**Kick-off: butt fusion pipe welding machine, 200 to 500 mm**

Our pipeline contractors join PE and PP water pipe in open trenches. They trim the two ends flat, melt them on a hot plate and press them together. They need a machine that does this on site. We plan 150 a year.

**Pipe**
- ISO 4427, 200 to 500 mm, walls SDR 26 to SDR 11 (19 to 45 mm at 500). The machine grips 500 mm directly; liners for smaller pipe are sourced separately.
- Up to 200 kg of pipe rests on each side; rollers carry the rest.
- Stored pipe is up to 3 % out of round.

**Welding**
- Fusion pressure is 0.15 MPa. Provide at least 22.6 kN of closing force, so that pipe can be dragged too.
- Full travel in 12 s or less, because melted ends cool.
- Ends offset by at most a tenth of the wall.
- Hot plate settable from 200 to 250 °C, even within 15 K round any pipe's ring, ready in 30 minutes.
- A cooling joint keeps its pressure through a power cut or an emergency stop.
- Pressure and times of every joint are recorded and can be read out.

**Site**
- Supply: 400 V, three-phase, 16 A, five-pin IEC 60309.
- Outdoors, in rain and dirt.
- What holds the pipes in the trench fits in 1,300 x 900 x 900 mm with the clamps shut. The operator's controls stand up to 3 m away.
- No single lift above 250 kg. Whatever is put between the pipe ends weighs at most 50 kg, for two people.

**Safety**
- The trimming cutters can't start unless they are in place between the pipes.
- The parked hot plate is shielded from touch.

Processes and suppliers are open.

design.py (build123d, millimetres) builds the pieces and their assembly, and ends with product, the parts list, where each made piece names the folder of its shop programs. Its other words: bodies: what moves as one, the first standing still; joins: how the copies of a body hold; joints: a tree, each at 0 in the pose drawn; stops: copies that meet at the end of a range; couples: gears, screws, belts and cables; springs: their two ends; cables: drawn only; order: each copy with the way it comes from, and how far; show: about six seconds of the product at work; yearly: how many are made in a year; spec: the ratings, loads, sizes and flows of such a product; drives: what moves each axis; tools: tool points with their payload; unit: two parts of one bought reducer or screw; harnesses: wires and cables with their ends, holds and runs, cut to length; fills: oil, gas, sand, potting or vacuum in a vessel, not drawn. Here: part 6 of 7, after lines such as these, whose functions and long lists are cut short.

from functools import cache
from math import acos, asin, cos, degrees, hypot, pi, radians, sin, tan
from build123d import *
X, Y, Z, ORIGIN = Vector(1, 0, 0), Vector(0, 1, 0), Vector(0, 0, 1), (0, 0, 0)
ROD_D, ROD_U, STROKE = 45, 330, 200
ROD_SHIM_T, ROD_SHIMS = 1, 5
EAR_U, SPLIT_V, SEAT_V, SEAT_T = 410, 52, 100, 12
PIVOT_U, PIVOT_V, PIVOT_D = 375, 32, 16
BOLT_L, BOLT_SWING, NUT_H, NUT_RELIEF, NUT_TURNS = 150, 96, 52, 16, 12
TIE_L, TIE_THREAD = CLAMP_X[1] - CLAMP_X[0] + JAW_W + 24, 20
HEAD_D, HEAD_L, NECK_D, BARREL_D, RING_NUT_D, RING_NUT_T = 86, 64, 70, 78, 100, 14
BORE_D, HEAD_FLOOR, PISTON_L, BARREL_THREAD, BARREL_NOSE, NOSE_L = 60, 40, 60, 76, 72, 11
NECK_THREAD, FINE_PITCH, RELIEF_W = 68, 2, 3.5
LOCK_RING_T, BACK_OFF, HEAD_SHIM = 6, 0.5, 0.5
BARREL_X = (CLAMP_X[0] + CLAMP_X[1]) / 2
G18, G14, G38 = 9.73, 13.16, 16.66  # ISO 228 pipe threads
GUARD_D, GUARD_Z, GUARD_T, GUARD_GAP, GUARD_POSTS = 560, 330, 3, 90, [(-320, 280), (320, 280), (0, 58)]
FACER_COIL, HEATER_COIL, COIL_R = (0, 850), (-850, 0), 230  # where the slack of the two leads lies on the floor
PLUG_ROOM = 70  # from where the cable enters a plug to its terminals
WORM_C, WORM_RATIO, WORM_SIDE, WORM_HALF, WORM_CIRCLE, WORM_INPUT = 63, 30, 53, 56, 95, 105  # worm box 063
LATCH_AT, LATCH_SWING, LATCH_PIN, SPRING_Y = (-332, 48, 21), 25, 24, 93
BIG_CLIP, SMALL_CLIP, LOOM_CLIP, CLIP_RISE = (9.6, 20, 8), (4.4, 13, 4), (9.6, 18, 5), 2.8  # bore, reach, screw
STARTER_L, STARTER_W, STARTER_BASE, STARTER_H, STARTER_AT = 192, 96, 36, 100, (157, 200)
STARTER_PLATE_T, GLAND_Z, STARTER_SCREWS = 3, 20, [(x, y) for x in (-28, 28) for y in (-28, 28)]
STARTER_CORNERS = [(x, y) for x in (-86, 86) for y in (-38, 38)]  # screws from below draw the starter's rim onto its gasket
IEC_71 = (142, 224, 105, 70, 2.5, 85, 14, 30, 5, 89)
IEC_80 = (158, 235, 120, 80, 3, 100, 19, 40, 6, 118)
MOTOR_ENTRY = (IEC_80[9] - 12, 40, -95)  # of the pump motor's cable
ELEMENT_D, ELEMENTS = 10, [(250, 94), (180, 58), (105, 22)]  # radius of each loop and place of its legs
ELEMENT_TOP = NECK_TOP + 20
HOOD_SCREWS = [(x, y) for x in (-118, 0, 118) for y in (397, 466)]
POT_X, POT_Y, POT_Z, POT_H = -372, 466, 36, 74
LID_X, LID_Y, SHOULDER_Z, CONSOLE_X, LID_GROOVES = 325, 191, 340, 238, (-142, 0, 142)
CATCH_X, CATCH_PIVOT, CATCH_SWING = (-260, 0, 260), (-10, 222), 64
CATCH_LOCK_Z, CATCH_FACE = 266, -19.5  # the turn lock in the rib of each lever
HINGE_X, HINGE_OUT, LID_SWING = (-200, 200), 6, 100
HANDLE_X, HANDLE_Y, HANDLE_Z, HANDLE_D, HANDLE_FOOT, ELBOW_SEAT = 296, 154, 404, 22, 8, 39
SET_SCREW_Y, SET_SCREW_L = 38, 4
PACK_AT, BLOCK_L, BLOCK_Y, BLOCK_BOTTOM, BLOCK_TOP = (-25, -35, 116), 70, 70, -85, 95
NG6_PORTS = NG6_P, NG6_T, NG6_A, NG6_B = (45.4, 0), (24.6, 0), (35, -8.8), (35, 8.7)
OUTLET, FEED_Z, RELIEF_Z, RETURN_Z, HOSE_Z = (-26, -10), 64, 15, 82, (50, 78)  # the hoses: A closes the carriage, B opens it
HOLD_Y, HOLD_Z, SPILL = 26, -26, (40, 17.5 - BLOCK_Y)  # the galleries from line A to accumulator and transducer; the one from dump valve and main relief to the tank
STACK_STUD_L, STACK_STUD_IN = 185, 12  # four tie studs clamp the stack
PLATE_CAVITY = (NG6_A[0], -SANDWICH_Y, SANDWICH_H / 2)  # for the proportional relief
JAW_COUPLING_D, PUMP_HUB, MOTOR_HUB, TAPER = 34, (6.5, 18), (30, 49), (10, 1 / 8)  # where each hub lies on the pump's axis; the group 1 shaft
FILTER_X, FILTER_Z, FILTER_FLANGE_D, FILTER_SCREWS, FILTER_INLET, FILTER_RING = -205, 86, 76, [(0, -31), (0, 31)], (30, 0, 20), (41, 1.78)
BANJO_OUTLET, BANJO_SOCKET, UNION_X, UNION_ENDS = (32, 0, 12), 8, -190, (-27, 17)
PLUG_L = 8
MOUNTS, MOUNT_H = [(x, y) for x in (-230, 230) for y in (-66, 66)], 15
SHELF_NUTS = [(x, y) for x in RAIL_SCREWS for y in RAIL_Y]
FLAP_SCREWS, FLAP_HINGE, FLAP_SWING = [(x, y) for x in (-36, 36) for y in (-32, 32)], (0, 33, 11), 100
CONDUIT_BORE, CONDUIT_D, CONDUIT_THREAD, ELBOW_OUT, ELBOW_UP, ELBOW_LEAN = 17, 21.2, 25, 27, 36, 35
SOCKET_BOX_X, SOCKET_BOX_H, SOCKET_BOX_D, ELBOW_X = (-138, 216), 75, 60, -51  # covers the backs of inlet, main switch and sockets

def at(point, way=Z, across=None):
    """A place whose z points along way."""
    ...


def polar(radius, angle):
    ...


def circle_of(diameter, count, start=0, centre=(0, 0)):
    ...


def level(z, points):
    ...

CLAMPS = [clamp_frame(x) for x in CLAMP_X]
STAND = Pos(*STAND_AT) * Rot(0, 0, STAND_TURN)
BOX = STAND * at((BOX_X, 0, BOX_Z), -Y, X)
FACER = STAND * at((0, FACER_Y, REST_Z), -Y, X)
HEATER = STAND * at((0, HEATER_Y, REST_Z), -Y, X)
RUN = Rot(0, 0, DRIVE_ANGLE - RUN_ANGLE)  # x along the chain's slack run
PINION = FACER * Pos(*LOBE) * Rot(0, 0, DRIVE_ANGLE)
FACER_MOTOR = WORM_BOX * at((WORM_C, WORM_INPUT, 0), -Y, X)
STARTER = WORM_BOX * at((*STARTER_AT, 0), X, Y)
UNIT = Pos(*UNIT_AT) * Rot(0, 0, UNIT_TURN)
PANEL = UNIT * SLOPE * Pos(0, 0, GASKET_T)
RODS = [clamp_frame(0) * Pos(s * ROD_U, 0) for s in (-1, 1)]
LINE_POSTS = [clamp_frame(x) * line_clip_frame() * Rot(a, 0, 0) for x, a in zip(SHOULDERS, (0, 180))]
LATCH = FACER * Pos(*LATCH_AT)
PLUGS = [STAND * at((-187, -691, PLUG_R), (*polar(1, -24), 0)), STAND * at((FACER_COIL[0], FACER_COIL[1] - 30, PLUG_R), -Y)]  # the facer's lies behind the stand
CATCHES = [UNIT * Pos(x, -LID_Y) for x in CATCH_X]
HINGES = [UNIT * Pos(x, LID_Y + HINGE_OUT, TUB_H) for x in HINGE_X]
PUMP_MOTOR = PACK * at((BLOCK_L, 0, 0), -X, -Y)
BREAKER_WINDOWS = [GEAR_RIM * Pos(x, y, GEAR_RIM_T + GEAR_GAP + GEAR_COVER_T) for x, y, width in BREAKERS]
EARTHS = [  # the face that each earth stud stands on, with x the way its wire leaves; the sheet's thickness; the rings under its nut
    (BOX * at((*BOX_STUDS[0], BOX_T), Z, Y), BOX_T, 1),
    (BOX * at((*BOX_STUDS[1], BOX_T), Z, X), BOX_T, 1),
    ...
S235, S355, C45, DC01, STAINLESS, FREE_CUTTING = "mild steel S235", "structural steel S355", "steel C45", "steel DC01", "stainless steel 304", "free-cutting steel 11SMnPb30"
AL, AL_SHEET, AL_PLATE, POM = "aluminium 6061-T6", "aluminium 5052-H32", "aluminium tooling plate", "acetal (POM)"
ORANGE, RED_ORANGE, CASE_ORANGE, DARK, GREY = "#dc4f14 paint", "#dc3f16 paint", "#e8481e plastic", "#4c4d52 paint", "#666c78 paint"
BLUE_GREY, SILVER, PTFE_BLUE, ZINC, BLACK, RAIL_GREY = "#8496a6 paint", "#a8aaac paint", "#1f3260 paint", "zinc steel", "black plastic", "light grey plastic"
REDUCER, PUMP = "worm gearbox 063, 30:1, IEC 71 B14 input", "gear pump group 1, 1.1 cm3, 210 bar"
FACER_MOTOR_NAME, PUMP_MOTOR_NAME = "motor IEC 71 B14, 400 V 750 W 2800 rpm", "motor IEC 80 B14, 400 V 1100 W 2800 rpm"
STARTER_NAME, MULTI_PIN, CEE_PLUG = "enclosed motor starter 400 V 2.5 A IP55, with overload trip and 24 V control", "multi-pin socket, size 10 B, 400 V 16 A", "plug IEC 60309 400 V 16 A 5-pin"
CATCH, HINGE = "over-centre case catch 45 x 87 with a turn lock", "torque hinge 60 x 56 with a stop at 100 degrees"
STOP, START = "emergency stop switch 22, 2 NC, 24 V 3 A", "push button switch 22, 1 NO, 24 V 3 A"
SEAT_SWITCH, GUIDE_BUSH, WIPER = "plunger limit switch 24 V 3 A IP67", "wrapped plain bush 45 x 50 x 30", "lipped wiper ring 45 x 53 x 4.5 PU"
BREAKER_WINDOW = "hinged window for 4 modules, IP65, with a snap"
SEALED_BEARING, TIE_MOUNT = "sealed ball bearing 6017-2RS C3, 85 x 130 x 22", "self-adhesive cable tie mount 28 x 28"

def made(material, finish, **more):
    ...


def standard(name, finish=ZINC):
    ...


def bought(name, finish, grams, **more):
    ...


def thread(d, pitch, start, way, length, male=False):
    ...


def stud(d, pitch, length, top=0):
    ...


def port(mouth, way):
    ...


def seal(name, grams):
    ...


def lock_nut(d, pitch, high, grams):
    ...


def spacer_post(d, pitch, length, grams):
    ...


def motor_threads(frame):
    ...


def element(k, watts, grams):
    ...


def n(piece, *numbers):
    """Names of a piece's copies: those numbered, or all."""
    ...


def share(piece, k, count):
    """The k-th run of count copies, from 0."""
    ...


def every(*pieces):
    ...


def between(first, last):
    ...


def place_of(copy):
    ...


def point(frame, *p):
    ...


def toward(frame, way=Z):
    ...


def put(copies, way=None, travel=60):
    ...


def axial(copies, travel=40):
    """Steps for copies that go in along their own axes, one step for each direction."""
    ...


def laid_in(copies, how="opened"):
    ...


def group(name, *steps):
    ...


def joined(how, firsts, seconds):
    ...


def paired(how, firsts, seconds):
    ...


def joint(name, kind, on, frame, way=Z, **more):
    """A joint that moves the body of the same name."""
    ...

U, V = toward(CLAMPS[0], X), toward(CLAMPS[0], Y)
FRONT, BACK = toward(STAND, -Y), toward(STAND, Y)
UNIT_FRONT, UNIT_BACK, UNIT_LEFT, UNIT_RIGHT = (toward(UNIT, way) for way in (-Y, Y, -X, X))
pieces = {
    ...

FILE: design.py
    "Lock ring": made(C45, ZINC, threads=[thread(BARREL_THREAD, FINE_PITCH, ORIGIN, Z, LOCK_RING_T)]),
    "Head shim": bought("shim ring DIN 988 70 x 90 x 0.5", "steel", 10),
    "Guide bush": bought(GUIDE_BUSH, "bronze", 85),
    "Rod seal": seal("U-cup rod seal 45 x 53 x 6 PU", 4),
    "Wiper": seal(WIPER, 3),
    "Ring nut": made(C45, ZINC, threads=[thread(NECK_THREAD, FINE_PITCH, ORIGIN, Z, RING_NUT_T)]),
    "Tie rod": made(C45, ZINC, threads=[thread(8, 1.25, (0, 0, s * TIE_L / 2), Z * -s, TIE_THREAD, True) for s in (-1, 1)]),
    "Tie nut": standard("ISO7040 M8"),
    "Cross line": made(S235, ZINC),
    "Line spacer": bought("spacer sleeve 5.3 x 10 x 22", ZINC, 10),
    "Line clip": bought("half of a one-screw tube clamp for a tube of 8, M5", "aluminium", 6),
    "Line screw": standard("ISO4762 M5x45"),
    "Stud fitting": bought("stud fitting ISO 8434-1 8L G1/4", ZINC, 45, threads=[stud(G14, 1.337, 11)]),
    "Bleed plug": bought("sealing plug DIN 908 G1/4", ZINC, 16, threads=[stud(G14, 1.337, 11)]),
    "Quick coupling": bought("quick coupling ISO 7241-1 A 3/8 with elbow tail, G1/4", ZINC, 330, threads=[stud(G14, 1.337, 11)]),
    "Dust cap": bought("dust cap with strap for a 3/8 coupling", "red rubber", 10, material="rubber NBR"),
    # stand
    "Stand front": made(S355, RED_ORANGE),
    "Stand back": made(S355, RED_ORANGE),
    "Heat shield": made(S235, RED_ORANGE),
    "Stand side": made(S235, RED_ORANGE),
    "Stand tube": made(S235, RED_ORANGE),
    "Stand collar": made(S235, RED_ORANGE),
    "Foot cap": made(S235, RED_ORANGE),
    "Plate guard": made(AL_SHEET, "aluminium"),
    "Guard post": spacer_post(8, 1.25, GUARD_GAP, 90),
    "Guard screw": standard("ISO7380 M8x20"),
    "Thermostat box": made(DC01, BLUE_GREY),
    "Box gasket": made("foam", "black rubber"),
    "Box shim": bought("spacer 3.2 x 6 x 2", ZINC, 0.3),
    "Thermostat cover": made(DC01, BLUE_GREY),
    "Box screw": standard("ISO7380 M6x8"),
    "Standoff": standard("STANDOFF M3x16"),
    "Clinch nut": standard("CLINCH M3"),
    "Earth stud": standard("STUD M4x12"),
    "Earth nut": bought("nut M4 with a captive toothed lock washer", ZINC, 1, threads=[thread(4, 0.7, ORIGIN, Z, 4)]),
    "Heat bar": made(AL, "aluminium"),
    "Heat bar screw": standard("ISO7380 M4x8"),
    "Triac": bought("triac BTA16-800B, 800 V 16 A, insulated TO-220", BLACK, 2),
    "Triac screw": standard("ISO7380 M3x8"),
    "Regulator board": made("FR4", "green plastic"),
    "Board screw": standard("ISO7380 M3x8"),
    "Heater socket": bought(MULTI_PIN, "#9aa3ad paint", 190),
    "Socket lever": bought(MULTI_PIN, BLACK, 15),
    "Box cover screw": standard("ISO7380 M3x8"),
    "Thermostat keypad": bought("membrane keypad, 2 keys, with a 3-digit display, 5 V, self-adhesive", "#e6eef0 plastic", 6, material="PET"),
    "Long spiral gland": bought("cable gland M16 with long bend protector", BLACK, 18, material="PA6", threads=[stud(16, 1.5, 8)]),
    "Gland nut": lock_nut(16, 1.5, 5, 6),
    "Power plug": bought(CEE_PLUG, "#d5d7da plastic", 150, threads=[thread(25, 1.5, (0, 0, 22), Z, 10)]),
    "Plug ring": bought(CEE_PLUG, "red plastic", 25),
    "Plug gland": bought("cable gland M25 of a plug IEC 60309", "#d5d7da plastic", 20, material="PA6", threads=[stud(25, 1.5, 8, 30)]),
    "Heater plug": bought("multi-pin plug, size 10 B hood, 400 V 16 A", "#9aa3ad paint", 220, threads=[thread(20, 1.5, (0, 0, 25), Z, 8)]),
    "Heater plug gland": standard("GLAND M20", RAIL_GREY),
    # facer
    "Facer housing": made("aluminium A356", GREY),
    "Facer gasket": made("rubber NBR", "black rubber"),
    "Facer cover": made(AL_SHEET, GREY),
    "Cover screw": standard("ISO10642 M5x16"),
    "Thrust pad": made(POM, BLACK),
    "Inspection lid": made(DC01, ZINC),
    "Inspection screw": standard("ISO10642 M3x8"),
    "Bearing outer": bought(SEALED_BEARING, "steel", 600),
    "Bearing inner": bought(SEALED_BEARING, "steel", 320),
    "Facer hub": made(C45, "steel"),
    "Hub spacer": made(S235, "steel"),
    "Felt ring": bought("felt ring 94 x 107 x 4", "grey felt", 3, material="felt"),
    "Chain wheel": made(C45, "blackened steel"),
    "Wheel screw": standard("ISO10642 M8x16"),
    "Chain pinion": made(C45, "blackened steel"),
    "Chain": bought("roller chain ISO 606 08B-1, 110 links", "blackened steel", 970),
    "Chain shoe": made("UHMW-PE", "green plastic"),
    "Shoe washer": bought("large washer ISO 7093 M6", ZINC, 3),
    "Shoe screw": standard("ISO4017 M6x30"),
    "Drive shaft": made(C45, "steel"),
    "Long key": bought("parallel key DIN 6885 A 8x7x80", "steel", 34),
    "Short key": bought("parallel key DIN 6885 A 8x7x22", "steel", 9),
    "Shaft washer": bought("shaft end washer 8.4 x 34 x 3", ZINC, 20),
    "Lock washer": bought("wedge lock washer pair DIN 25201 M8", ZINC, 2),
    "Shaft bolt": standard("ISO4017 M8x20"),
    "Worm box": bought(REDUCER, SILVER, 3900, threads=[thread(8, 1.25, (*p, s * WORM_SIDE), Z * -s, 14) for s in (-1, 1) for p in circle_of(WORM_CIRCLE, 8)]),
    "Worm wheel": bought(REDUCER, "steel", 1700),
    "Worm": bought(REDUCER, "steel", 600),
    "Worm box screw": standard("ISO4762 M8x20"),
    "Facer motor": bought(FACER_MOTOR_NAME, SILVER, 5600, threads=motor_threads(IEC_71)),
    "Facer motor shaft": bought(FACER_MOTOR_NAME, "steel", 1500),
    "Flange bolt": standard("ISO4017 M6x16"),
    "Lead clip": bought("lined P-clip 10, M8", ZINC, 9),
    "Clip screw": standard("ISO7380 M8x12"),
    "Motor clip": bought("lined P-clip 10, M5", ZINC, 8),
    "Motor clip screw": standard("ISO7380 M5x8"),
    "Motor gasket": made("foam", "black rubber"),
    "Starter plate": made(AL_SHEET, ORANGE),
    "Starter gasket": made("foam", "black rubber"),
    "Starter shim": standard("ISO7089 M5"),
    "Corner screw": standard("ISO7380 M5x12"),
    "Starter base": bought(STARTER_NAME, "#c3c7cd plastic", 600, threads=[thread(d, 1.5, (s * STARTER_L / 2, 0, GLAND_Z), X * -s, 3) for d, s in ((16, 1), (12, -1))] + [thread(5, 0.8, p, Z, 10) for p in level(0, STARTER_CORNERS)]),
    "Starter lid": bought(STARTER_NAME, "#e4eaee plastic", 200),
    "Starter flap": bought(STARTER_NAME, "#e0bd22 plastic", 20),
    "Starter catch": bought(STARTER_NAME, BLACK, 1),
    "Starter screw": standard("ISO4762 M5x16"),
    "Short spiral gland": bought("cable gland M16 with short bend protector", BLACK, 12, material="PA6", threads=[stud(16, 1.5, 8)]),
    "Switch gland": standard("GLAND M12", RAIL_GREY),
    "Front disc": made(AL, "aluminium"),
    "Rear disc": made(AL, "aluminium"),
    "Disc screw": standard("ISO10642 M10x30"),
    "Blade shim": made(STAINLESS, "stainless steel"),
    "Blade": made("tool steel D2", "steel"),
    "Blade screw": standard("ISO10642 M5x12"),
    "Front stop": made(C45, ZINC),
    "Rear stop": made(C45, ZINC),
    "Stop screw": standard("ISO4762 M8x25"),
    "Facer latch": made(S355, ZINC),
    "Latch screw": bought("shoulder screw ISO 7379 10 x 8 M8", "blackened steel", 18, threads=[stud(8, 1.25, 13)]),
    "Latch pin": bought("grooved pin ISO 8740 6x24", ZINC, 5),
    "Latch spring": made("spring steel", "blackened steel"),
    "Seat switch": bought(SEAT_SWITCH, BLACK, 60),
    "Switch plunger": bought(SEAT_SWITCH, "stainless steel", 10),
    "Switch screw": standard("ISO4762 M4x40"),
    "Switch clip": bought("lined P-clip 5, M4", ZINC, 5),
    "Switch clip screw": standard("ISO7380 M4x8"),
    "Run button": bought("booted hold-to-run push button M16, 24 V 3 A, with lead", BLACK, 25, threads=[stud(16, 1.5, 10)]),
    "Button conduit": made(S235, ORANGE, threads=[stud(16, 1.5, 16, 16)]),
    "Lifting eye": bought("eye bolt DIN 580 M10", ZINC, 110, threads=[stud(10, 1.5, 17)]),
    "Lug eye": bought("eye bolt DIN 580 M8", ZINC, 60, threads=[stud(8, 1.25, 13)]),
    # heater
    "Heater front": made(AL_PLATE, PTFE_BLUE),
    "Heater back": made(AL_PLATE, PTFE_BLUE),
    "Outer element": element(0, 1900, 500),
    "Middle element": element(1, 1200, 430),
    "Inner element": element(2, 900, 360),
    "Plate sensor": bought("Pt100 temperature sensor 6 x 200 for the thermostat", "stainless steel", 45),
    "Thermal limiter": bought("three-pole rod thermal cut-out 290 C, 400 V 16 A", "white ceramic", 70),
    "Terminal nut": bought("stainless nut M4 with a captive toothed lock washer", "stainless steel", 1, threads=[thread(4, 0.7, ORIGIN, Z, 4)]),
    "Earth washer": bought("conical spring washer DIN 6796 M4, stainless", "stainless steel", 0.4),
    "Earth screw": standard("ISO4017 M4x10", "stainless steel"),
    "Thermometer": bought("dial thermometer 50, 0 to 300 C, M8", "stainless steel", 60, threads=[stud(8, 1.25, 9)]),
    "Heater saddle": made(STAINLESS, "stainless steel"),
    "Saddle shoe": made(STAINLESS, "stainless steel"),
    "Plate screw": standard("ISO10642 M6x25", "stainless steel"),
    "Neck insulator": made("mica sheet", "#b9b4a4 plastic"),
    "Neck sleeve": bought("steatite spacer 6.4 x 12 x 12", "white ceramic", 3),
    "Terminal hood": made(STAINLESS, "stainless steel"),
    "Hood front": made(STAINLESS, "stainless steel"),
    "Hood nut": standard("CLINCH M4", "stainless steel"),
    "Hood end": made(STAINLESS, "stainless steel"),
    "Neck bolt": standard("ISO4017 M6x65", "stainless steel"),
    "Neck nut": bought("all-metal lock nut DIN 980 V M6", "stainless steel", 3, threads=[thread(6, 1, ORIGIN, Z, 6)]),
    "Hood gasket": made("silicone", "red rubber"),
    "Terminal cover": made(AL_SHEET, "#c8cddc paint"),
    "Hood screw": standard("ISO7380 M4x8"),
    "Carry bar": made(STAINLESS, "stainless steel"),
    "Hood grommet": bought("grommet for a hole of 20", "red rubber", 3, material="silicone"),
    "Grip bracket": made(STAINLESS, "stainless steel"),
    "Grip": made(POM, BLACK),
    "Grip screw": standard("ISO7380 M6x20"),
    "Cable hook": made(STAINLESS, "stainless steel"),
    "Cable pot": made(POM, BLACK, threads=[thread(30, 1.5, (0, 0, POT_H), -Z, 10)]),
    "Pot bush": made(POM, BLACK),
    "Pot cap": made(POM, BLACK, threads=[stud(30, 1.5, 7, -3)]),
    "Pot screw": standard("ISO4762 M4x10"),
    "Bar bung": bought("blind grommet for a hole of 8", "black rubber", 1, material="rubber EPDM"),
    "Pot gland": standard("GLAND M16", BLACK),
    # case
    "Tub": made("HDPE", CASE_ORANGE),
    "Lid": made("HDPE", CASE_ORANGE),
    "Tub insert": standard("INSERT M5x5", "brass"),
    "Lid insert": standard("INSERT M5x5", "brass"),
    "Tub screw": standard("ISO7380 M5x8"),
    "Lid screw": standard("ISO7380 M5x8"),
    "Lid seal": bought("EPDM sponge cord 4, spliced to a ring of 1906", "black rubber", 13, material="foam"),
    "Catch base": bought(CATCH, "stainless steel", 40),
    "Catch lever": bought(CATCH, "stainless steel", 80),
    "Catch lock": bought(CATCH, "stainless steel", 3),
    "Catch keeper": bought("keeper plate for a case catch", "stainless steel", 12),
    "Hinge base": bought(HINGE, "stainless steel", 60),
    "Hinge leaf": bought(HINGE, "stainless steel", 50),
    "Stay eye": bought("swaged eye M5 for a coated wire rope of 3", "stainless steel", 5),
    "Handle foot": made(AL, "aluminium"),
    "Handle elbow": bought("end piece for a tubular handle of 22, counterbored for M8", BLACK, 70, material="PA6-GF30",
                           threads=[thread(4, 0.7, (0, SET_SCREW_Y, HANDLE_Z - SHOULDER_Z - HANDLE_FOOT - HANDLE_D / 2), -Z, SET_SCREW_L)]),
    "Handle tube": made("aluminium 6063-T6", "aluminium"),
    "Handle set screw": standard("ISO4026 M4x4", "blackened steel"),
    "Handle washer": bought("large washer ISO 7093 M8", ZINC, 6),
    "Handle nut": standard("ISO7040 M8"),
    "Handle screw": standard("ISO4762 M8x65"),
    "Vent": bought("round louvred vent 140", "stainless steel", 120),
    "Socket gasket": made("foam", "black rubber"),
    "Socket shim": standard("ISO7089 M5"),
    "Socket plate": made(DC01, ORANGE),
    "Sheet nut": standard("CLINCH M4"),
    "Mains inlet": bought("panel inlet IEC 60309 400 V 16 A 5-pin, with two turnable pins to change the phase sequence", "red plastic", 140),
    "Power socket": bought("panel socket IEC 60309 400 V 16 A 5-pin", "red plastic", 160),
    "Main switch": bought("lockable main switch 4-pole 400 V 25 A", "yellow plastic", 200),
    "Socket screw": standard("ISO7380 M4x10"),
    "Socket box": made(DC01, ZINC),
    "Socket box end": made(DC01, ZINC),
    "Socket post": spacer_post(4, 0.7, SOCKET_BOX_D, 18),
    "Post screw": standard("ISO7380 M4x8"),
    "Conduit elbow": bought("sealed elbow fitting M25 for corrugated conduit 17", BLACK, 25, material="PA6", threads=[stud(CONDUIT_THREAD, 1.5, 8)]),
    "Conduit fitting": bought("sealed straight fitting M25 for corrugated conduit 17", BLACK, 15, material="PA6", threads=[stud(CONDUIT_THREAD, 1.5, 8)]),
    "Conduit nut": lock_nut(CONDUIT_THREAD, 1.5, 5, 10),
    "Bulkhead union": bought("bulkhead union ISO 8434-1 8L", ZINC, 50, threads=[stud(14, 1.5, -UNION_ENDS[0])]),
    "Union nut": lock_nut(14, 1.5, 6, 8),
    "Loom clip": bought("lined P-clip 10, M5", ZINC, 8),
    # panel
    "Panel gasket": made("foam", "black rubber"),
    "Panel shim": standard("ISO7089 M5"),
    "Panel": made(AL_SHEET, "#f0701e paint"),
    "Panel screw": standard("ISO7380 M5x10"),
    "Keypad": bought("membrane keypad, 15 keys, self-adhesive", "#e6eef0 plastic", 60, material="PET"),
    "Display window": made("acrylic", "clear"),
    "Control board": made("FR4", "green plastic"),
    "Display": bought("graphic LCD module 128 x 64, 5 V", "#4d6684 plastic", 70),
    "Stop disc": bought("yellow backing disc for an emergency stop", "yellow plastic", 2),
    "Stop body": bought(STOP, BLACK, 45, threads=[stud(22, 1, 16)]),
    "Stop knob": bought(STOP, "red plastic", 10),
    "Start body": bought(START, "chrome", 40, threads=[stud(22, 1, 16)]),
    "Start cap": bought(START, "green plastic", 4),
    "Log port": bought("sealed USB panel socket with tethered cap", BLACK, 35, threads=[stud(22, 1, 16)]),
    "Button nut": lock_nut(22, 1, 6, 9),
    "Tie mount": bought(TIE_MOUNT, "white plastic", 2, material="PA6"),
    "Jog switch": bought("sealed toggle switch (on)-off-(on) 24 V 2 A", "chrome", 22, threads=[stud(12, 0.75, 12)]),
    "Jog nut": lock_nut(12, 0.75, 3, 2),
    # power pack and switchgear
    "Rubber mount": bought("rubber mount 30 x 15, M8 stud and M8 hole", "black rubber", 35, threads=[stud(8, 1.25, 11, MOUNT_H + 11), thread(8, 1.25, ORIGIN, Z, 8)]),
    "Mount screw": standard("ISO7380 M8x12"),
    "Mount nut": standard("ISO4032 M8"),
    "Chassis": made(S235, ZINC),
    "Manifold": made(AL, "aluminium", threads=[*[port((NG6_A[0], BLOCK_Y, z), -Y) for z in HOSE_Z], *[port((NG6_A[0], s * BLOCK_Y, HOLD_Z), Y * -s) for s in (-1, 1)], port((0, 0, RETURN_Z), X)]),
    "Manifold screw": standard("ISO4762 M8x20"),
    "Gallery plug": bought("socket pipe plug DIN 906 R1/8, with thread sealant", ZINC, 3, threads=[stud(G18, 0.907, PLUG_L)]),
    "Pump motor": bought(PUMP_MOTOR_NAME, SILVER, 8300, threads=[*motor_threads(IEC_80), thread(16, 1.5, MOTOR_ENTRY, -Y, 7)]),
    "Pump motor shaft": bought(PUMP_MOTOR_NAME, "steel", 2500),
    "Terminal lid": bought(PUMP_MOTOR_NAME, SILVER, 50),
    "Terminal lid screw": standard("ISO7380 M5x12"),
    "Motor gland": standard("GLAND M16", RAIL_GREY),
    "Sealing washer": bought("sealing washer DIN 7603 A 6 x 10", "copper", 0.4, material="copper"),
    "Motor screw": standard("ISO4762 M6x70"),
    "Motor hub": bought("hub of a jaw coupling 34, bore 19 with keyway", "steel", 95, threads=[thread(5, 0.8, (0, JAW_COUPLING_D / 2, sum(MOTOR_HUB) / 2), -Y, 7.5)]),
    "Hub set screw": standard("ISO4026 M5x6", "blackened steel"),
    "Coupling spider": bought("spider of a jaw coupling 34, 7 N m", "blue rubber", 5, material="rubber PU"),
    "Pump hub": bought("hub of a jaw coupling 34, keyed taper bore 1 in 8 for a group 1 pump", "steel", 85),
    "Pump nut": standard("ISO7040 M6"),
    "Pump": bought(PUMP, "aluminium", 800, threads=[thread(G38, 1.337, (-72, 0, -35), X, 13)]),
    "Pump shaft": bought(PUMP, "steel", 36, threads=[stud(6, 1, 10, 27)]),
    "Pump screw": standard("ISO4762 M6x25"),
    "Spigot O-ring": standard("ORING 28x1.78", "black rubber"),
    "Port O-ring": standard("ORING 9.25x1.78", "black rubber"),
    "Check valve": bought("screw-in check valve G1/8, 350 bar", "steel", 6, threads=[stud(G18, 0.907, 13, 13)]),
    "Strainer": bought("suction strainer G3/8, 90 micron", "stainless steel", 60, threads=[stud(G38, 1.337, 11)]),
    "Return pipe": made(S235, ZINC),
    "Return banjo": bought("banjo fitting 8L G1/4 with nut and cutting ring, 315 bar", ZINC, 90, threads=[stud(G14, 1.337, 11)]),
    "Return filter": bought("tank-top return filter G1/4, 25 micron, 10 l/min, with bypass and screw cap", "aluminium", 300, threads=[port(FILTER_INLET, -X)]),
    "Filter O-ring": standard("ORING 41x1.78", "black rubber"),
    "Filter screw": standard("ISO4762 M6x16"),
    "Dump valve": bought("needle valve cartridge 08 with hand knob, seated, 250 bar", ZINC, 130, threads=[stud(19.05, 1.588, 13)]),
    "Relief valve": bought("relief valve cartridge 08, set to 160 bar", ZINC, 150, threads=[stud(19.05, 1.588, 13)]),
    "Transducer": bought("pressure transducer 160 bar, 0.1 %, 4-20 mA, 24 V, G1/4", "stainless steel", 80, threads=[stud(G14, 1.337, 11)]),
    "Accumulator": bought("diaphragm accumulator 0.32 l, 210 bar, with a throttling G1/4 stud adapter", "black paint", 1400, threads=[stud(G14, 1.337, 11)]),
    "Banjo fitting": bought("banjo fitting 8L G1/4, 315 bar", ZINC, 90, threads=[stud(G14, 1.337, 11)]),
    "Valve plate": bought("NG6 sandwich plate with a cavity 08 from A to T, 210 bar", "aluminium", 380, threads=[thread(19.05, 1.588, PLATE_CAVITY, Y, 14)]),
    "Proportional valve": bought("inverse proportional relief cartridge 08, seated, shut when dead, 160 bar, 24 V 20 W", BLACK, 380, threads=[stud(19.05, 1.588, 13)]),
    "Holding check": bought("pilot-operated check valve in B, NG6 sandwich, 315 bar", "blackened steel", 900),
    "Pilot check": bought("pilot-operated check valve in A, NG6 sandwich, 315 bar", "blackened steel", 900),
    "Direction valve": bought("solenoid valve 4/3 NG6, open centre, 24 V 30 W", "blackened steel", 1900),
    "Valve stud": bought(f"tie stud M5 x {STACK_STUD_L}, 10.9, from the kit for an NG6 stack", "blackened steel", 28, threads=[stud(5, 0.8, STACK_STUD_IN), stud(5, 0.8, 20, STACK_STUD_L - STACK_STUD_IN)]),
    "Valve nut": standard("ISO4032 M5"),
    "Tank gasket": made("rubber NBR", "black rubber"),
    "Tank flange": made(S235, "black paint"),
    "Tank shell": made(S235, "black paint"),
    "Tank end": made(S235, "black paint"),
    "Filler neck": made(S235, "black paint"),
    "Filter neck": made(S235, "black paint"),
    "Breather": bought("filler breather G3/8", BLACK, 20, threads=[stud(G38, 1.337, 11)]),
    "Sight glass": bought("oil sight glass G1/4", "clear", 8, threads=[stud(G14, 1.337, 8)]),
    "Drain valve": bought("capped oil drain valve G1/4, opened by its screw-on hose", "brass", 35, threads=[stud(G14, 1.337, 9)]),
    "Tank screw": standard("ISO4762 M6x20"),
    "Gear shelf": made(AL_SHEET, "aluminium"),
    "Shelf nut": standard("CLINCH M6"),
    "Shelf screw": standard("ISO7380 M6x10"),
    "Switch box": made(DC01, ZINC),
    "Switch box end": made(DC01, ZINC),
    "Switch box rim": made(DC01, ZINC),
    "Rim nut": standard("CLINCH M4"),
    "Switch box gasket": made("foam", "black rubber"),
    "Rim shim": bought("spacer 4.3 x 7 x 2", ZINC, 0.4),
    "Switch box cover": made("PC V0", "clear"),
    "Rim screw": standard("ISO7380 M4x12"),
    "Breaker window": bought(BREAKER_WINDOW, RAIL_GREY, 35, material="PC V0", threads=[thread(4, 0.7, p, Z, 6.8) for p in level(0, FLAP_SCREWS)]),
    "Breaker flap": bought(BREAKER_WINDOW, "clear", 20, material="PC V0"),
    "Window screw": standard("ISO7380 M4x10"),
    "Loom gland": standard("GLAND M16", RAIL_GREY),
    "Loom gland nut": lock_nut(16, 1.5, 5, 6),
    "Motor grommet": bought("sealing grommet for a hole of 12", "black rubber", 1, material="rubber NBR"),
    "Loom mount": bought(TIE_MOUNT, "white plastic", 2, material="PA6"),
    "DIN rail": bought("top-hat rail EN 60715 35 x 7.5 x 200", ZINC, 70),
    "Rail screw": standard("ISO7380 M4x8"),
    "Rail riser": bought("snap-on riser 32 high for a rail EN 60715", RAIL_GREY, 15, material="PA6 V0"),
    "Residual breaker": bought("residual current breaker with overload trip, 4-pole 400 V 16 A 30 mA", RAIL_GREY, 450, material="PA6 V0"),
    "Motor breaker": bought("motor circuit breaker 400 V 2.5 A", RAIL_GREY, 280, material="PA6 V0"),
    "Power supply": bought("rail power supply 230 V to 24 V 92 W", RAIL_GREY, 270, material="PA6 V0"),
    "Contactor": bought("contactor 4-pole 400 V 20 A, coil 24 V", RAIL_GREY, 300, material="PA6 V0"),
    "Earth terminal": bought("rail earth terminal block, 9 ways 2.5 mm2", "green plastic", 45, material="PA6 V0"),
    "Terminal block": bought("rail terminal block, 4 poles of 4 ways 2.5 mm2, 400 V 24 A", RAIL_GREY, 70, material="PA6 V0"),
}
for name, piece in pieces.items():
    if "bought" not in piece:
        piece["folder"] = name.lower().replace(" ", "_")

def lower_jaw(k):
    return (share("Lower jaw plate", k, 2) + share("Jaw web", k, 1) + share("Jaw rib", k, 3)
            + share("Jaw sleeve", k, 2) + share("Ear block", k, 2) + share("Pivot pin", k, 2) + share("Eye spacer", k, 4))


bodies = {
    "frame": n("End plate"),
    "carriage": lower_jaw(0) + lower_jaw(1) + between("Barrel", "Line screw") + n("Stud fitting", 1, 2, 3, 4) + n("Bleed plug") + n("Bar screw", 1, 2) + every("Quick coupling", "Dust cap", "Park spacer"),
    **{f"upper jaw {k + 1}": share("Upper jaw plate", k, 2) + share("Upper web", k, 1) + share("Upper rib", k, 3) + share("Bolt seat", k, 2) + share("Jaw tongue", k, 2) for k in range(4)},
    **{f"bolt {k}": n("Swing bolt", k) for k in range(1, 9)},
    **{f"nut {k}": n("Clamp nut", k) for k in range(1, 9)},
    "discs": every("Bearing inner", "Facer hub", "Hub spacer", "Chain wheel", "Wheel screw") + between("Front disc", "Blade screw"),
    "pinion": every("Chain pinion", "Worm wheel") + between("Drive shaft", "Shaft bolt"),
    "facer rotor": every("Worm", "Facer motor shaft"),
    "facer latch": n("Facer latch"),
    "seat plunger": n("Switch plunger"),
    "heater": between("Heater front", "Pot gland") + ["Earth stud-3", "Earth nut-3"],
    "pump rotor": every("Pump motor shaft", "Pump shaft") + between("Motor hub", "Pump nut"),
    **{f"catch {k}": n("Catch lever", k) for k in (1, 2, 3)},
    **{f"catch lock {k}": n("Catch lock", k) for k in (1, 2, 3)},
    **{f"breaker flap {k}": n("Breaker flap", k) for k in (1, 2)},
    "stop button": n("Stop knob"),
    "start button": n("Start cap"),
}
taken = {copy for copies in bodies.values() for copy in copies}
bodies["facer"] = [c for c in between("Facer housing", "Lug eye") if c not in taken] + ["Earth stud-6", "Earth nut-6"]
bodies["lid"] = [c for c in every("Lid", "Lid insert", "Lid screw", "Catch keeper", "Hinge leaf") + between("Handle foot", "Handle screw") + between("Panel gasket", "Jog nut") + n("Standoff")[4:] + n("Board screw")[4:] if c not in taken]
bodies["lid"] += ["Earth stud-5", "Earth nut-5", "Loom clip-2", "Stay eye-2"]

# Welds are MAG fillets; on stainless steel, TIG. On body, facer and power pack, ring nuts and screws without a lock of their own are set with medium thread locker.
joins = [
    *joined("weld", n("Skid tube"), n("End plate")),
    *joined("weld", n("Cross tube"), n("Skid tube", 1, 2)),
    *paired("weld", n("Gusset") * 2, n("Skid tube", 2, 2, 3, 3) + n("End plate", 1, 2, 1, 2)),
    *paired("press", every("Jaw bush", "Anchor bush"), n("Jaw sleeve")[4:]),
    *paired("press", every("Jaw bearing", "Jaw wiper"), n("Jaw bush") + sorted(n("Jaw bush") * 2)),  # the wipers are sprung into grooves
    *paired("press", n("Guide bush"), n("Cylinder head")),
    *paired("press", every("Rod seal", "Wiper"), n("Cylinder head") * 2),  # sprung into grooves
    *paired("press", n("Piston O-ring"), n("Piston")),  # laid in its groove
    ["Dust cap-1", "Quick coupling-2", "press"],  # the eye of its strap is stretched over the coupling
    *paired("crimp", n("Cross line") * 2, n("Stud fitting")),  # cutting rings, drawn on by the fittings' nuts
    *paired("clamp", n("Line clip"), n("Cross line") * 2),
    *joined("weld", every("Stand tube", "Stand side"), every("Stand front", "Stand back")),
    *paired("weld", n("Stand collar"), n("Stand tube", 1, 1, 1, 1, 2, 2, 2, 2)),
    *paired("weld", every("Foot cap", "Heat shield"), n("Stand front") * 2 + n("Stand back") * 3),
    *paired("press", n("Standoff"), n("Thermostat box") * 4 + n("Panel") * 6),
    *joined("press", every("Bearing outer", "Latch pin"), n("Facer housing")),
    *joined("press", n("Bearing inner"), n("Facer hub")),
    *paired("press", n("Thrust pad"), n("Facer cover") * 6 + n("Facer housing") * 6),
    *paired("press", n("Clinch nut"), n("Thermostat box") * 4 + n("Thermostat cover") * 4),
    *paired("press", every("Hood nut", "Sheet nut", "Shelf nut"), n("Hood front") * len(HOOD_SCREWS) + n("Socket plate") * 16 + n("Gear shelf") * len(SHELF_NUTS) + n("Chassis") * 4),
    *paired("press", n("Earth stud"), every("Thermostat box", "Thermostat box", "Terminal hood", "Socket plate", "Panel", "Starter plate")),
    *joined("solder", n("Triac"), n("Regulator board")),
    ["Thermostat keypad-1", "Thermostat cover-1", "glue"],
    *paired("snap", every("Hood grommet", "Hood grommet", "Bar bung"), n("Terminal hood") + n("Carry bar") * 3),
    *paired("weld", n("Saddle shoe"), n("Heater saddle")),
    ["Felt ring-1", "Facer cover-1", "glue"],
    *joined("weld", every("Hood front", "Hood end", "Carry bar"), n("Terminal hood")),
    *joined("weld", n("Hood end"), n("Hood front")),
    *joined("weld", n("Grip bracket"), n("Carry bar")),
    ["Cable hook-1", "Grip bracket-2", "weld"],
    ["Pot bush-1", "Cable pot-1", "press"],
    *joined("press", n("Tub insert"), n("Tub")),  # knurled, and pressed in hot
    *joined("press", n("Lid insert"), n("Lid")),
    *joined("glue", every("Keypad", "Tie mount"), n("Panel")),
    ["Display window-1", "Keypad-1", "glue"],
    ["Display-1", "Control board-1", "solder"],
    *joined("weld", every("Tank flange", "Tank end", "Filler neck", "Filter neck"), n("Tank shell")),
    *joined("crimp", n("Return pipe"), n("Return banjo")),  # cutting rings
    *joined("weld", n("Socket box end"), n("Socket box")),
    *joined("weld", every("Switch box end", "Switch box rim"), n("Switch box")),
    *joined("weld", n("Switch box end"), n("Switch box rim")),
    *joined("press", n("Rim nut"), n("Switch box rim")),
    *joined("glue", n("Loom mount"), n("Switch box")),
    ["Motor grommet-1", "Switch box-1", "snap"],
    *paired("snap", n("Rail riser") + between("Power supply", "Terminal block"), n("DIN rail", 2, 2, 1, 1, 1, 1, 2, 2, 2)),
    *paired("snap", n("Residual breaker") * 2 + n("Motor breaker") * 2, n("Rail riser")),
]

UNLATCHED = {f"{name} {k}": angle for name, angle in (("catch lock", 90), ("catch", CATCH_SWING)) for k in (1, 2, 3)}
# The third clamp counts as fixed; with its link bars unscrewed it slides on the rods, to be set in steps of 35 or coupled to the carriage
joints = [
    joint("carriage", "slide", "frame", RODS[0] * Pos(0, 0, BARREL_X), range=[0, STROKE]),
    joint("facer", "slide", "frame", FACER, Y, range=[0, 550], comes_out=True, lifts_off=True, after={"facer latch": LATCH_SWING}),
    joint("discs", "hinge", "facer", FACER),
    joint("pinion", "hinge", "facer", PINION),
    joint("facer rotor", "hinge", "facer", FACER_MOTOR),
    joint("facer latch", "hinge", "facer", LATCH, -Z, range=[0, LATCH_SWING]),
    joint("seat plunger", "slide", "facer", place_of("Switch plunger-1"), range=[0, 5]),
    joint("heater", "slide", "frame", HEATER, Y, range=[0, 550], comes_out=True, lifts_off=True),
    joint("pump rotor", "hinge", "frame", PUMP_MOTOR),
    joint("lid", "hinge", "frame", HINGES[0], -X, range=[0, LID_SWING], after=UNLATCHED, holds_by=["Hinge base-1", "Hinge leaf-1"]),  # the hinges only brake its fall; fully open, it leans past centre
    *[joint(f"catch {k}", "hinge", "frame", c * Pos(0, *CATCH_PIVOT), X, range=[0, CATCH_SWING], after={f"catch lock {k}": 90}, holds_by=[f"Catch base-{k}", f"Catch lever-{k}"]) for k, c in enumerate(CATCHES, 1)],
    *[joint(f"catch lock {k}", "hinge", "frame", c * Pos(0, CATCH_FACE - 2, CATCH_LOCK_Z), Y, range=[0, 90], holds_by=[f"Catch base-{k}", f"Catch lock-{k}"]) for k, c in enumerate(CATCHES, 1)],
    *[joint(f"breaker flap {k}", "hinge", "frame", w * Pos(FLAP_HINGE), -X, range=[0, FLAP_SWING], after={**UNLATCHED, "lid": LID_SWING}, holds_by="hand") for k, w in enumerate(BREAKER_WINDOWS, 1)],
    joint("stop button", "slide", "lid", place_of("Stop knob-1"), -Z, range=[0, 4]),
    joint("start button", "slide", "lid", place_of("Start cap-1"), -Z, range=[0, 4]),
]
stops = [
    {"joint": "carriage", "at": 0, "between": ["Cylinder head-2", "Piston-1"]},
    {"joint": "carriage", "at": STROKE, "between": ["Cylinder head-1", "Piston-1"]},
    {"joint": "facer", "at": 0, "between": ["Facer housing-1", "Stand tube-1"]},
    {"joint": "heater", "at": 0, "between": ["Saddle shoe-1", "Stand tube-2"]},
    *[{"joint": "facer latch", "at": end, "between": ["Facer latch-1", "Latch pin-1"]} for end in (0, LATCH_SWING)],
    {"joint": "lid", "at": 0, "between": ["Lid-1", "Tub-1"]},
    {"joint": "lid", "at": LID_SWING, "between": ["Hinge leaf-1", "Tub-1"]},  # the stay is taut first, and carries the lid
]

# Each clamp: its welds, its bolts and nuts, and how its two jaws are built.
jaw_groups = [group(f"jaw bush {k}", put(n("Jaw bush", k)), put(n("Jaw bearing", k), X), laid_in(share("Jaw wiper", k - 1, 2))) for k in (1, 2)]
bush_steps = [[], [], [put(f"@jaw bush {k}", -X) for k in (1, 2)], [put(n("Anchor bush"), -X)]]
for k in range(4):
    carrier, ears = "carriage" if k < 2 else "frame", (2 * k + 1, 2 * k + 2)
    lower, upper = share("Lower jaw plate", k, 2), share("Upper jaw plate", k, 2)
    lower_fill = [share("Jaw sleeve", k, 2), share("Ear block", k, 2), share("Jaw web", k, 1), share("Jaw rib", k, 3)]
    upper_fill = [share("Upper web", k, 1), share("Upper rib", k, 3), share("Bolt seat", k, 2), share("Jaw tongue", k, 2)]
    joins += joined("weld", sum(lower_fill, []), lower) + joined("weld", sum(upper_fill, []), upper) + paired("press", n("Pivot pin", *ears), lower)
    undone = {f"nut {e}": 360 * NUT_TURNS for e in ears}
    for e in ears:
        joints += [
            joint(f"bolt {e}", "hinge", carrier, place_of(f"Pivot pin-{e}"), -Z, range=[0, BOLT_SWING], after={f"nut {e}": 360 * NUT_TURNS}, holds_by="hand"),
            joint(f"nut {e}", "screw", f"bolt {e}", place_of(f"Clamp nut-{e}"), range=[0, 180 * (BOLT_L + PIVOT_V - SEAT_V - NUT_RELIEF)], pitch=2, comes_out=True),
        ]
        stops += [{"joint": f"bolt {e}", "at": BOLT_SWING, "between": [f"Swing bolt-{e}", f"Ear block-{e}"]}, {"joint": f"nut {e}", "at": 0, "between": [f"Clamp nut-{e}", f"Bolt seat-{e}"]}]
    joints.append(joint(f"upper jaw {k + 1}", "slide", carrier, CLAMPS[k], Y, range=[0, 300], comes_out=True, lifts_off=True, after={**undone, **{f"bolt {e}": BOLT_SWING for e in ears}}))
    jaw_groups += [
        group(f"lower jaw {k + 1}", put(lower[0]), *[put(fill, X) for fill in lower_fill], put(lower[1], X), *bush_steps[k],
              put(n("Swing bolt", *ears), V), put(share("Eye spacer", k, 4), V), *axial(n("Pivot pin", *ears), 60)),
        group(f"upper jaw {k + 1}", put(upper[0]), *[put(fill, X) for fill in upper_fill], put(upper[1], X)),
    ]

cylinder_groups = [group(f"head {h}", put(n("Cylinder head", h)), *axial(n("Guide bush", h), 80), laid_in(n("Rod seal", h) + n("Wiper", h))) for h in range(1, 5)]
for k in range(2):
    rod, left, right = k + 1, 2 * k + 1, 2 * k + 2
    cylinder_groups += [
        group(f"piston {rod}", put(n("Piston", rod)), laid_in(n("Piston O-ring", rod) + n("Piston seal", rod) + n("Wear band", left, right))),
        group(f"barrel {rod}", put(n("Barrel", rod)), put(n("Lock ring", left), -X), put(n("Lock ring", right), X), laid_in(n("Barrel O-ring", left, right))),
        group(f"cylinder {rod}", put(n("Guide rod", rod)), put(f"@piston {rod}", -X, 380), put(n("Retaining ring", left), -X, 320), put(n("Retaining ring", right), X, 780),
              put(f"@barrel {rod}", -X, 380), put(f"@head {left}", -X, 150), put(f"@head {right}", X, 810), put(n("Head shim", left), -X, 90), put(n("Head shim", right), X, 750), *axial(n("Stud fitting", left, right))),
    ]

body_order = [
    group("skid", put("Skid tube-2"), put("Cross tube-1", -Y), put("Skid tube-1", -Y), put("End plate-1", -X), put("Skid tube-3", X), put("End plate-2", X), put(n("Gusset"), -Y)),
    *jaw_groups,
    *cylinder_groups,
    group("slide", put("@lower jaw 1"), put("@cylinder 1", X, 90), put("@cylinder 2", X, 90), put("@lower jaw 2", X, 750), put(n("Ring nut", 1, 3), -X), put(n("Ring nut", 2, 4), X, 700),
          put(n("Tie rod"), X, 470), *axial(n("Tie nut")), put(n("Cross line"), toward(CLAMPS[0], -Y)), *axial(n("Bleed plug")),
          *[step for k, post in enumerate(LINE_POSTS, 1) for step in (
              {"put": n("Line clip", k), "path": [toward(post, -Z * 6), toward(post, X * 60)]}, put(n("Line spacer", k), toward(post, X)), put(n("Line clip", k + 2), toward(post), 30))], *axial(n("Line screw"), 50),
          put("@lower jaw 3", X, 450), put("@lower jaw 4", X, 90), put(n("Thrust collar"), X)),
    put("@skid"),
    {"put": ["@slide"], "path": [[ROD_SHIMS * ROD_SHIM_T / 2, 0, 0], toward(CLAMPS[0], Y * 600)]},
    *axial(n("Rod screw", 1, 2), 60), *[put(share("Rod shim", k, 2), V, 100) for k in range(ROD_SHIMS)],
    *axial(n("Rod screw", 3, 4), 60), *axial(every("Link bar", "Park spacer"), 20), *axial(n("Bar screw"), 35),
    *axial(n("Quick coupling"), 120), laid_in(n("Dust cap")),
    *[put(f"@upper jaw {k}", V, 200) for k in range(1, 5)],
    put(n("Clamp nut"), V, 100),
]

stand_order = [
    *[group(f"rest {k + 1}", put(n("Stand tube", k + 1)), put(share("Stand collar", k, 4), BACK, 270)) for k in range(2)],
    group("thermostat cover", put("Thermostat cover-1"), *axial(n("Clinch nut")[4:]), put(every("Heater socket", "Socket lever"), FRONT), *axial(n("Box cover screw")[4:] + n("Thermostat keypad"), 10)),
    group("regulator", put("Heat bar-1"), *axial(n("Triac")), *axial(n("Triac screw")), *axial(n("Regulator board"))),
    group("thermostat", put("Thermostat box-1"), put(n("Standoff")[:4] + n("Earth stud", 1, 2), BACK),
          *[{"put": share("Clinch nut", k, 2), "path": [toward(BOX, -Z * 5), toward(BOX, X * inward), toward(BOX, Z * 40)]} for k, inward in enumerate((25, -25))], *axial(n("Long spiral gland")), *axial(n("Gland nut"), 15),
          put("@regulator", FRONT), *axial(n("Heat bar screw") + n("Board screw")[:4] + n("Earth nut", 1, 2))),
    group("guard", put("Plate guard-1"), *axial(n("Guard post")), *axial(n("Guard screw")[:3])),
    group("stand", put("Stand front-1"), put("@rest 1", BACK), put("@rest 2", BACK), put(n("Stand tube", 3, 4), BACK), put(n("Stand side"), BACK), put("Stand back-1", BACK), put("Heat shield-1", Z, 140),
          *axial(n("Foot cap")), put("@guard", -Z, 620), put("Plate guard-2", BACK), *axial(n("Guard screw")[3:]), put("@thermostat", FRONT), *axial(n("Box screw"), 70), put("Box gasket-1", FRONT), *axial(n("Box shim")), put("@thermostat cover", FRONT, 80), *axial(n("Box cover screw")[:4])),
    put("@stand", Z),
]

facer_order = [
    group("hub", put("Facer hub-1"), put("Chain wheel-1", BACK, 80), *axial(n("Wheel screw"))),
    group("drive shaft", put("Drive shaft-1"), put(every("Long key", "Short key"), toward(PINION, X), 20)),
    group("starter", put("Starter plate-1"), put("Earth stud-6", toward(STARTER, -Z)), *axial(n("Starter gasket")), *axial(n("Starter shim")[4:]), *axial(every("Starter base", "Starter catch")), *axial(n("Corner screw"))),
    group("gearmotor", put(every("Worm box", "Worm wheel", "Worm")), put(every("Facer motor", "Facer motor shaft"), toward(FACER_MOTOR, -Z)),
          *[{"put": share("Flange bolt", k, 2), "path": [toward(FACER_MOTOR, Z * 17), toward(FACER_MOTOR, Y * out)]} for k, out in enumerate((60, -60))],
          *axial(every("Motor gasket", "Motor clip")), *axial(n("Starter shim")[:4]), put("@starter", toward(STARTER)), *axial(every("Starter screw", "Motor clip screw")), *axial(every("Short spiral gland", "Switch gland"), 15),
          put("@drive shaft", FRONT, 130), *axial(n("Shaft washer", 2)), *axial(n("Lock washer", 2)), *axial(n("Shaft bolt", 2)), *axial(n("Lead clip")), *axial(n("Clip screw"))),
    group("facer", put("Facer housing-1"), put(["Bearing outer-2", "Bearing inner-2"], FRONT), put("@hub", FRONT, 100), put("Hub spacer-2", BACK), put(["Bearing outer-1", "Bearing inner-1"], BACK),
          *axial(every("Button conduit", "Run button", "Latch pin", "Lifting eye", "Lug eye"), 25), put("@gearmotor", BACK, 90), *axial(n("Worm box screw"), 90),
          put("Chain pinion-1", FRONT), *axial(n("Shaft washer", 1)), *axial(n("Lock washer", 1)), *axial(n("Shaft bolt", 1)), laid_in(n("Chain")),
          {"put": n("Chain shoe"), "path": [toward(FACER * RUN, Y * 6), toward(FACER, Z * 60)]}, *axial(n("Shoe washer")), *axial(n("Shoe screw"), 50),
          put("Facer gasket-1", FRONT), put("Facer cover-1", FRONT), *axial(n("Cover screw")), put("Felt ring-1", FRONT), put("Inspection lid-1", FRONT), *axial(n("Inspection screw")),
          *axial(every("Front stop", "Rear stop")), *axial(n("Stop screw"), 70),
          put("Facer latch-1", FRONT), *axial(n("Latch screw")), put("Latch spring-1", FRONT), put(every("Seat switch", "Switch plunger"), FRONT), *axial(n("Switch clip")), *axial(n("Switch clip screw")), *axial(n("Switch screw")),
          *axial(n("Earth nut", 6)), *axial(every("Starter lid", "Starter flap"), 60),
          *axial(n("Thrust pad"), 10), put("Hub spacer-1", BACK), put("Rear disc-1", BACK, 20), put("Front disc-1", FRONT), *axial(n("Disc screw")), *axial(n("Blade shim")), *axial(n("Blade")), *axial(n("Blade screw"))),
    put("@facer", Z, 600),
]

heater_order = [
    *[group(f"saddle {k}", put(n("Heater saddle", k)), put(n("Saddle shoe", k), FRONT)) for k in (1, 2)],
    group("pot", put("Cable pot-1"), put("Pot bush-1", BACK, 20)),
    group("hood front", put("Hood front-1"), *axial(n("Hood nut"))),
    group("carrier", put("Terminal hood-1"), put("Earth stud-3", BACK), put(n("Hood end"), FRONT), put("@hood front", FRONT), put("Carry bar-1", Z), put("Grip bracket-1", toward(STAND, X)), put("Grip bracket-2", toward(STAND, -X)), put("Cable hook-1", -Z),
          put(n("Grip"), BACK), *axial(n("Grip screw")), put("@pot", FRONT), *axial(every("Pot screw", "Pot gland")), put(n("Bar bung"), BACK, 15), put("Hood grommet-1", -Z, 140)),
    group("heater", put("Heater back-1"), put(between("Outer element", "Thermal limiter"), FRONT), put("@saddle 1", FRONT), put("@saddle 2", FRONT), put("Heater front-1", FRONT), *axial(every("Plate screw", "Thermometer", "Neck insulator", "Terminal nut", "Earth washer")), *axial(every("Neck sleeve", "Earth screw")),
          put("@carrier", Z, 100), *axial(n("Neck bolt"), 80), *axial(n("Neck nut")), put("Earth nut-3", FRONT), put("Hood gasket-1", FRONT), put("Terminal cover-1", FRONT), *axial(every("Hood screw", "Pot cap"))),
    put("@heater", Z, 600),
]

unit_order = [
    group("tank", put("Tank shell-1"), put("Tank flange-1", UNIT_RIGHT), put("Tank end-1", UNIT_LEFT), *axial(every("Filler neck", "Filter neck")), *axial(every("Breather", "Sight glass", "Drain valve"))),
    group("pump motor", put(every("Pump motor", "Pump motor shaft")), put("Motor hub-1", UNIT_LEFT), *axial(every("Hub set screw", "Motor gland"))),
    group("power pack", put("Manifold-1"), *axial(n("Gallery plug")), put("Check valve-1", UNIT_LEFT), *axial(between("Dump valve", "Banjo fitting")), put(["Spigot O-ring-1", "Port O-ring-1"], UNIT_LEFT),
          put(every("Pump", "Pump shaft"), UNIT_LEFT, 130), *axial(every("Pump screw", "Strainer")), *[put(n(piece), UNIT_RIGHT, 80) for piece in ("Pump hub", "Pump nut", "Coupling spider")],
          put("@pump motor", UNIT_RIGHT), *axial(n("Sealing washer")), *axial(n("Motor screw"), 90),
          put("Tank gasket-1", UNIT_LEFT, 220), put("@tank", UNIT_LEFT, 220), *axial(n("Tank screw")),
          put("Filter O-ring-1", Z), put("Return filter-1", Z, 130), *axial(every("Filter screw", "Return banjo"), 20), put("Return pipe-1", Z),
          *[step for k, valve in enumerate(every("Valve plate", "Holding check", "Pilot check", "Direction valve")) for step in (put(n("Port O-ring")[4 * k + 1 : 4 * k + 5], Z), put(valve, Z))],
          *axial(n("Proportional valve")), *axial(n("Valve stud"), 190), *axial(n("Valve nut"))),
    group("rim", put("Switch box rim-1"), *axial(n("Rim nut"))),
    group("switch box", put("Switch box-1"), put(n("Switch box end"), Z, 110), put("@rim", Z), *axial(every("Loom mount", "Motor grommet"), 15)),
    group("switchgear", put("Gear shelf-1"), *axial(n("Sheet nut")[16:]), put("@switch box", Z), put(n("DIN rail"), Z, 110), *axial(every("Rail screw", "Conduit fitting", "Loom gland")),
          {"put": ["Conduit nut-2", "Loom gland nut-1"], "path": [toward(UNIT, X * 12), toward(UNIT, -Y * 20), [0, 0, 80]]}, put(n("Rail riser"), Z, 110), put(between("Residual breaker", "Terminal block"), Z, 110)),
    group("switch box cover", put("Switch box cover-1"), *[put([f"Breaker window-{k}", f"Breaker flap-{k}"], Z) for k in (1, 2)], *axial(n("Window screw"))),
    group("chassis", put("Chassis-1"), *axial(n("Shelf nut")), put(n("Rubber mount"), -Z), *axial(n("Mount nut")), put("@power pack", Z), *axial(n("Manifold screw")), put("@switchgear", Z, 200), *axial(n("Shelf screw")),
          *axial(n("Terminal lid")), *axial(n("Terminal lid screw"))),
    group("socket box", put("Socket box-1"), put(n("Socket box end"), UNIT_BACK, 70), *axial(n("Conduit elbow")), *axial(n("Conduit nut", 1))),
    group("sockets", put("Socket plate-1"), *axial(n("Sheet nut")[:16]), put("Earth stud-4", UNIT_BACK), put(["Earth nut-4", *n("Socket post")], UNIT_FRONT), *axial(n("Post screw")[:3]),
          *axial(between("Mains inlet", "Main switch") + n("Bulkhead union")), *axial(every("Socket screw", "Union nut")), put("Socket gasket-1", UNIT_FRONT, 70), put("@socket box", UNIT_FRONT, 70), *axial(n("Post screw")[3:])),
    group("controller", put("Control board-1"), *axial(n("Display"))),
    group("panel", put("Panel-1"), put(n("Standoff")[4:] + n("Earth stud", 5), toward(PANEL)), *axial(["Keypad-1", *n("Tie mount"), "Earth nut-5"]), *axial(every("Stop disc", "Display window")), *axial(every("Stop body", "Stop knob"), 60), *axial(every("Start body", "Start cap"), 60),
          *axial(every("Log port", "Jog switch")), put(every("Button nut", "Jog nut"), toward(PANEL, -Z)), put("@controller", toward(PANEL, -Z)), *axial(n("Board screw")[4:])),
    *[group(f"handle {k}", put(n("Handle tube", k)), put(n("Handle elbow", 2 * k - 1), UNIT_FRONT), put(n("Handle elbow", 2 * k), UNIT_BACK), *axial(share("Handle set screw", k - 1, 2))) for k in (1, 2)],
    group("lid", put("Lid-1"), *axial(n("Lid insert")), put(n("Catch keeper"), UNIT_FRONT), *axial(n("Lid screw")[:6]), put(n("Handle foot"), Z), put("@handle 1", Z), put("@handle 2", Z),
          *axial(n("Handle screw"), 100), *[{"put": share(piece, k, 2), "path": [[0, 0, -30], toward(UNIT, X * inward), [0, 0, -60]]} for piece in ("Handle washer", "Handle nut") for k, inward in enumerate((40, -40))],
          *axial(["Loom clip-2", "Stay eye-2"]), *axial(n("Lid screw")[-2:])),
    group("control unit", put("Tub-1"), *axial(n("Tub insert")), *axial(["Loom clip-1", "Stay eye-1"]), *axial(n("Tub screw")[-2:]),
          put("@chassis", Z, 300), *axial(n("Mount screw")), *axial(n("Socket shim")), put("@sockets", UNIT_BACK, 110), put("Lid seal-1", Z), *axial(n("Vent")), *axial(n("Tub screw")[10:-2]),
          put("Switch box gasket-1", Z), *axial(n("Rim shim")), put("@switch box cover", Z), *axial(n("Rim screw")),
          put("@lid", Z), *[put([f"Hinge base-{k}", f"Hinge leaf-{k}"], UNIT_BACK) for k in (1, 2)], *axial(n("Tub screw")[6:10] + n("Lid screw")[6:10]),
          *[put([f"Catch base-{k}", f"Catch lever-{k}", f"Catch lock-{k}"], UNIT_FRONT) for k in (1, 2, 3)], *axial(n("Tub screw")[:6]), *axial(n("Panel gasket")), *axial(n("Panel shim")), put("@panel", toward(PANEL)), *axial(n("Panel screw"))),
    put("@control unit", Z),
    *[put([f"Power plug-{k}", f"Plug ring-{k}"], Z) for k in (1, 2)],
    *[put(f"Plug gland-{k}", toward(plug, -Z), 15) for k, plug in enumerate(PLUGS, 1)],
    put("Heater plug-1", Z), *axial(n("Heater plug gland"), 15),
]

# Supplies and loads
#   400 V 3N~ 16 A from the site, by 2.5 mm2: Mains inlet (nets L1...), Main switch (1L1...), Residual breaker of 16 A and 30 mA (2L1...), Terminal block
#     Motor breaker (3L1...) and Contactor-1 (4L1...): Pump motor, 1.1 kW, 2.4 A
#     Contactor-2 (5L1...): both Power sockets
#       Power plug-1, Box lead, Regulator board with three triacs (6L1...), Heater socket, Heater lead: three elements, 4 kW, 8.3 A at most; Thermal limiter is their star point; Thermostat keypad sets the heat
#       Power plug-2, Facer lead, starter (7L1...): Facer motor, 0.75 kW, 1.8 A; Seat switch and Run button lie in series with the starter's coil
#     Power supply: 24 V 3.8 A for the Control board, by 0.5 mm2
#       outputs, all fed through the emergency stop and a relay that either of its contacts drops, and only the start button pulls in: both coils of Direction valve (1.25 A), Proportional valve (0.8 A), both contactors (0.2 A)
#       inputs: Transducer, the stop's second contact, start button, Jog switch, Keypad, Log port
#   Earth: from Mains inlet to Earth terminal, and from there to switch box (by its rail), socket plate, sockets, pump motor and panel; the leads take it to thermostat box, heater (hood and both halves) and facer (starter plate and motor)
CORES = [("L1", "brown"), ("L2", "black"), ("L3", "grey"), ("N", "blue")]
HEATER_AMPS, SOCKET_AMPS, MAINS_AMPS = (8.3, 5.2, 3.9, 3.9), (10.1, 7, 5.7, 3.9), (12.5, 9.4, 8.6, 3.9)  # core by core: the heater alone, with the facer, and with pump and controller too
HOT_WIRE = "glass-braided nickel "  # good for 400 C: every wire in the heater's hood
HOSE = {"kind": "black hydraulic hose DN6 225 bar", "d": 13}


def end(copy, by, frame):
    """A harness's end that leaves along the frame's z."""
    return {"on": copy, "by": by, "at": point(frame), "out": toward(frame)}


def hold(copy, frame, how="by"):
    return {how: copy, "at": point(frame), "along": toward(frame)}


def gland(copy):
    return hold(copy, place_of(copy) * Pos(0, 0, 12))


def clip(copy, bore, reach, screw):
    return hold(copy, place_of(copy) * at((reach, 0, bore / 2 + CLIP_RISE), Y))


def through(frame, *points):
    return [point(frame, *p) for p in points]


def spiral_way(frame, radius, droop):
    """Points through a bend protector."""
    return [point(frame * Pos(0, -radius, 25) * Rot(droop * k, 0, 0), 0, radius, 0) for k in (0.5, 1)]


def coiled(centre, sense):
    """Points of a lead that lies beside the stand in two turns, and then curls in to its plug."""
    turns = [Vector(*centre, 6) + polar(COIL_R - angle / 18, sense * angle) for angle in range(0, 721, 45)]
    curl = [Vector(centre[0] + 95, centre[1], 6 + angle / 20) + polar(95, sense * angle) for angle in (60, 120, 165)]
    return through(STAND, *map(tuple, turns + curl))


def terminals(copy, p, way, pitch, by="ferrule", row=X):
    """A row of terminals, in the copy's own coordinates."""
    frame = place_of(copy) * at(p, way, row)
    return {**end(copy, by, frame), "row": toward(frame, X), "pitch": pitch}


def plug_terminals(copy):
    return {**terminals(copy, (0, 0, PLUG_ROOM), -Z, 5, "screw"), "after": copy}


def insert_terminals(copy, z, row, **more):
    """The size 10 B insert of heater plug or socket: a row for the elements, a row for the Pt100, and at its end the leading earth contact, which is bonded to the metal shell."""
    return {name: {**terminals(copy, (x, 0, z), -Z, 6.7, row=row), **more} for name, x in (("power", -12), ("probe", 12), ("earth", 27))}


def ring(copy, face, way=X):
    return {"on": copy, "by": "ring M4", "at": point(face), "out": toward(face, Vector(way).normalized()), "row": toward(face), "fitted_in_place": True}


def earth_ring(k):
    return ring(f"Earth stud-{k}", EARTHS[k - 1][0])


def element_ring(k, side):
    return ring(between("Outer element", "Inner element")[k - 1], HEATER * at((side * ELEMENTS[k - 1][1], ELEMENT_TOP, 0), Y, X), (-0.8 * side, -0.6, 0))


def star_tab(k):
    return end("Thermal limiter-1", "spade 6.3", place_of("Thermal limiter-1") * Pos(0, 10 * k - 25, 24))


def header(board, ref):
    return {"board": f"{board} board-1", "ref": ref}
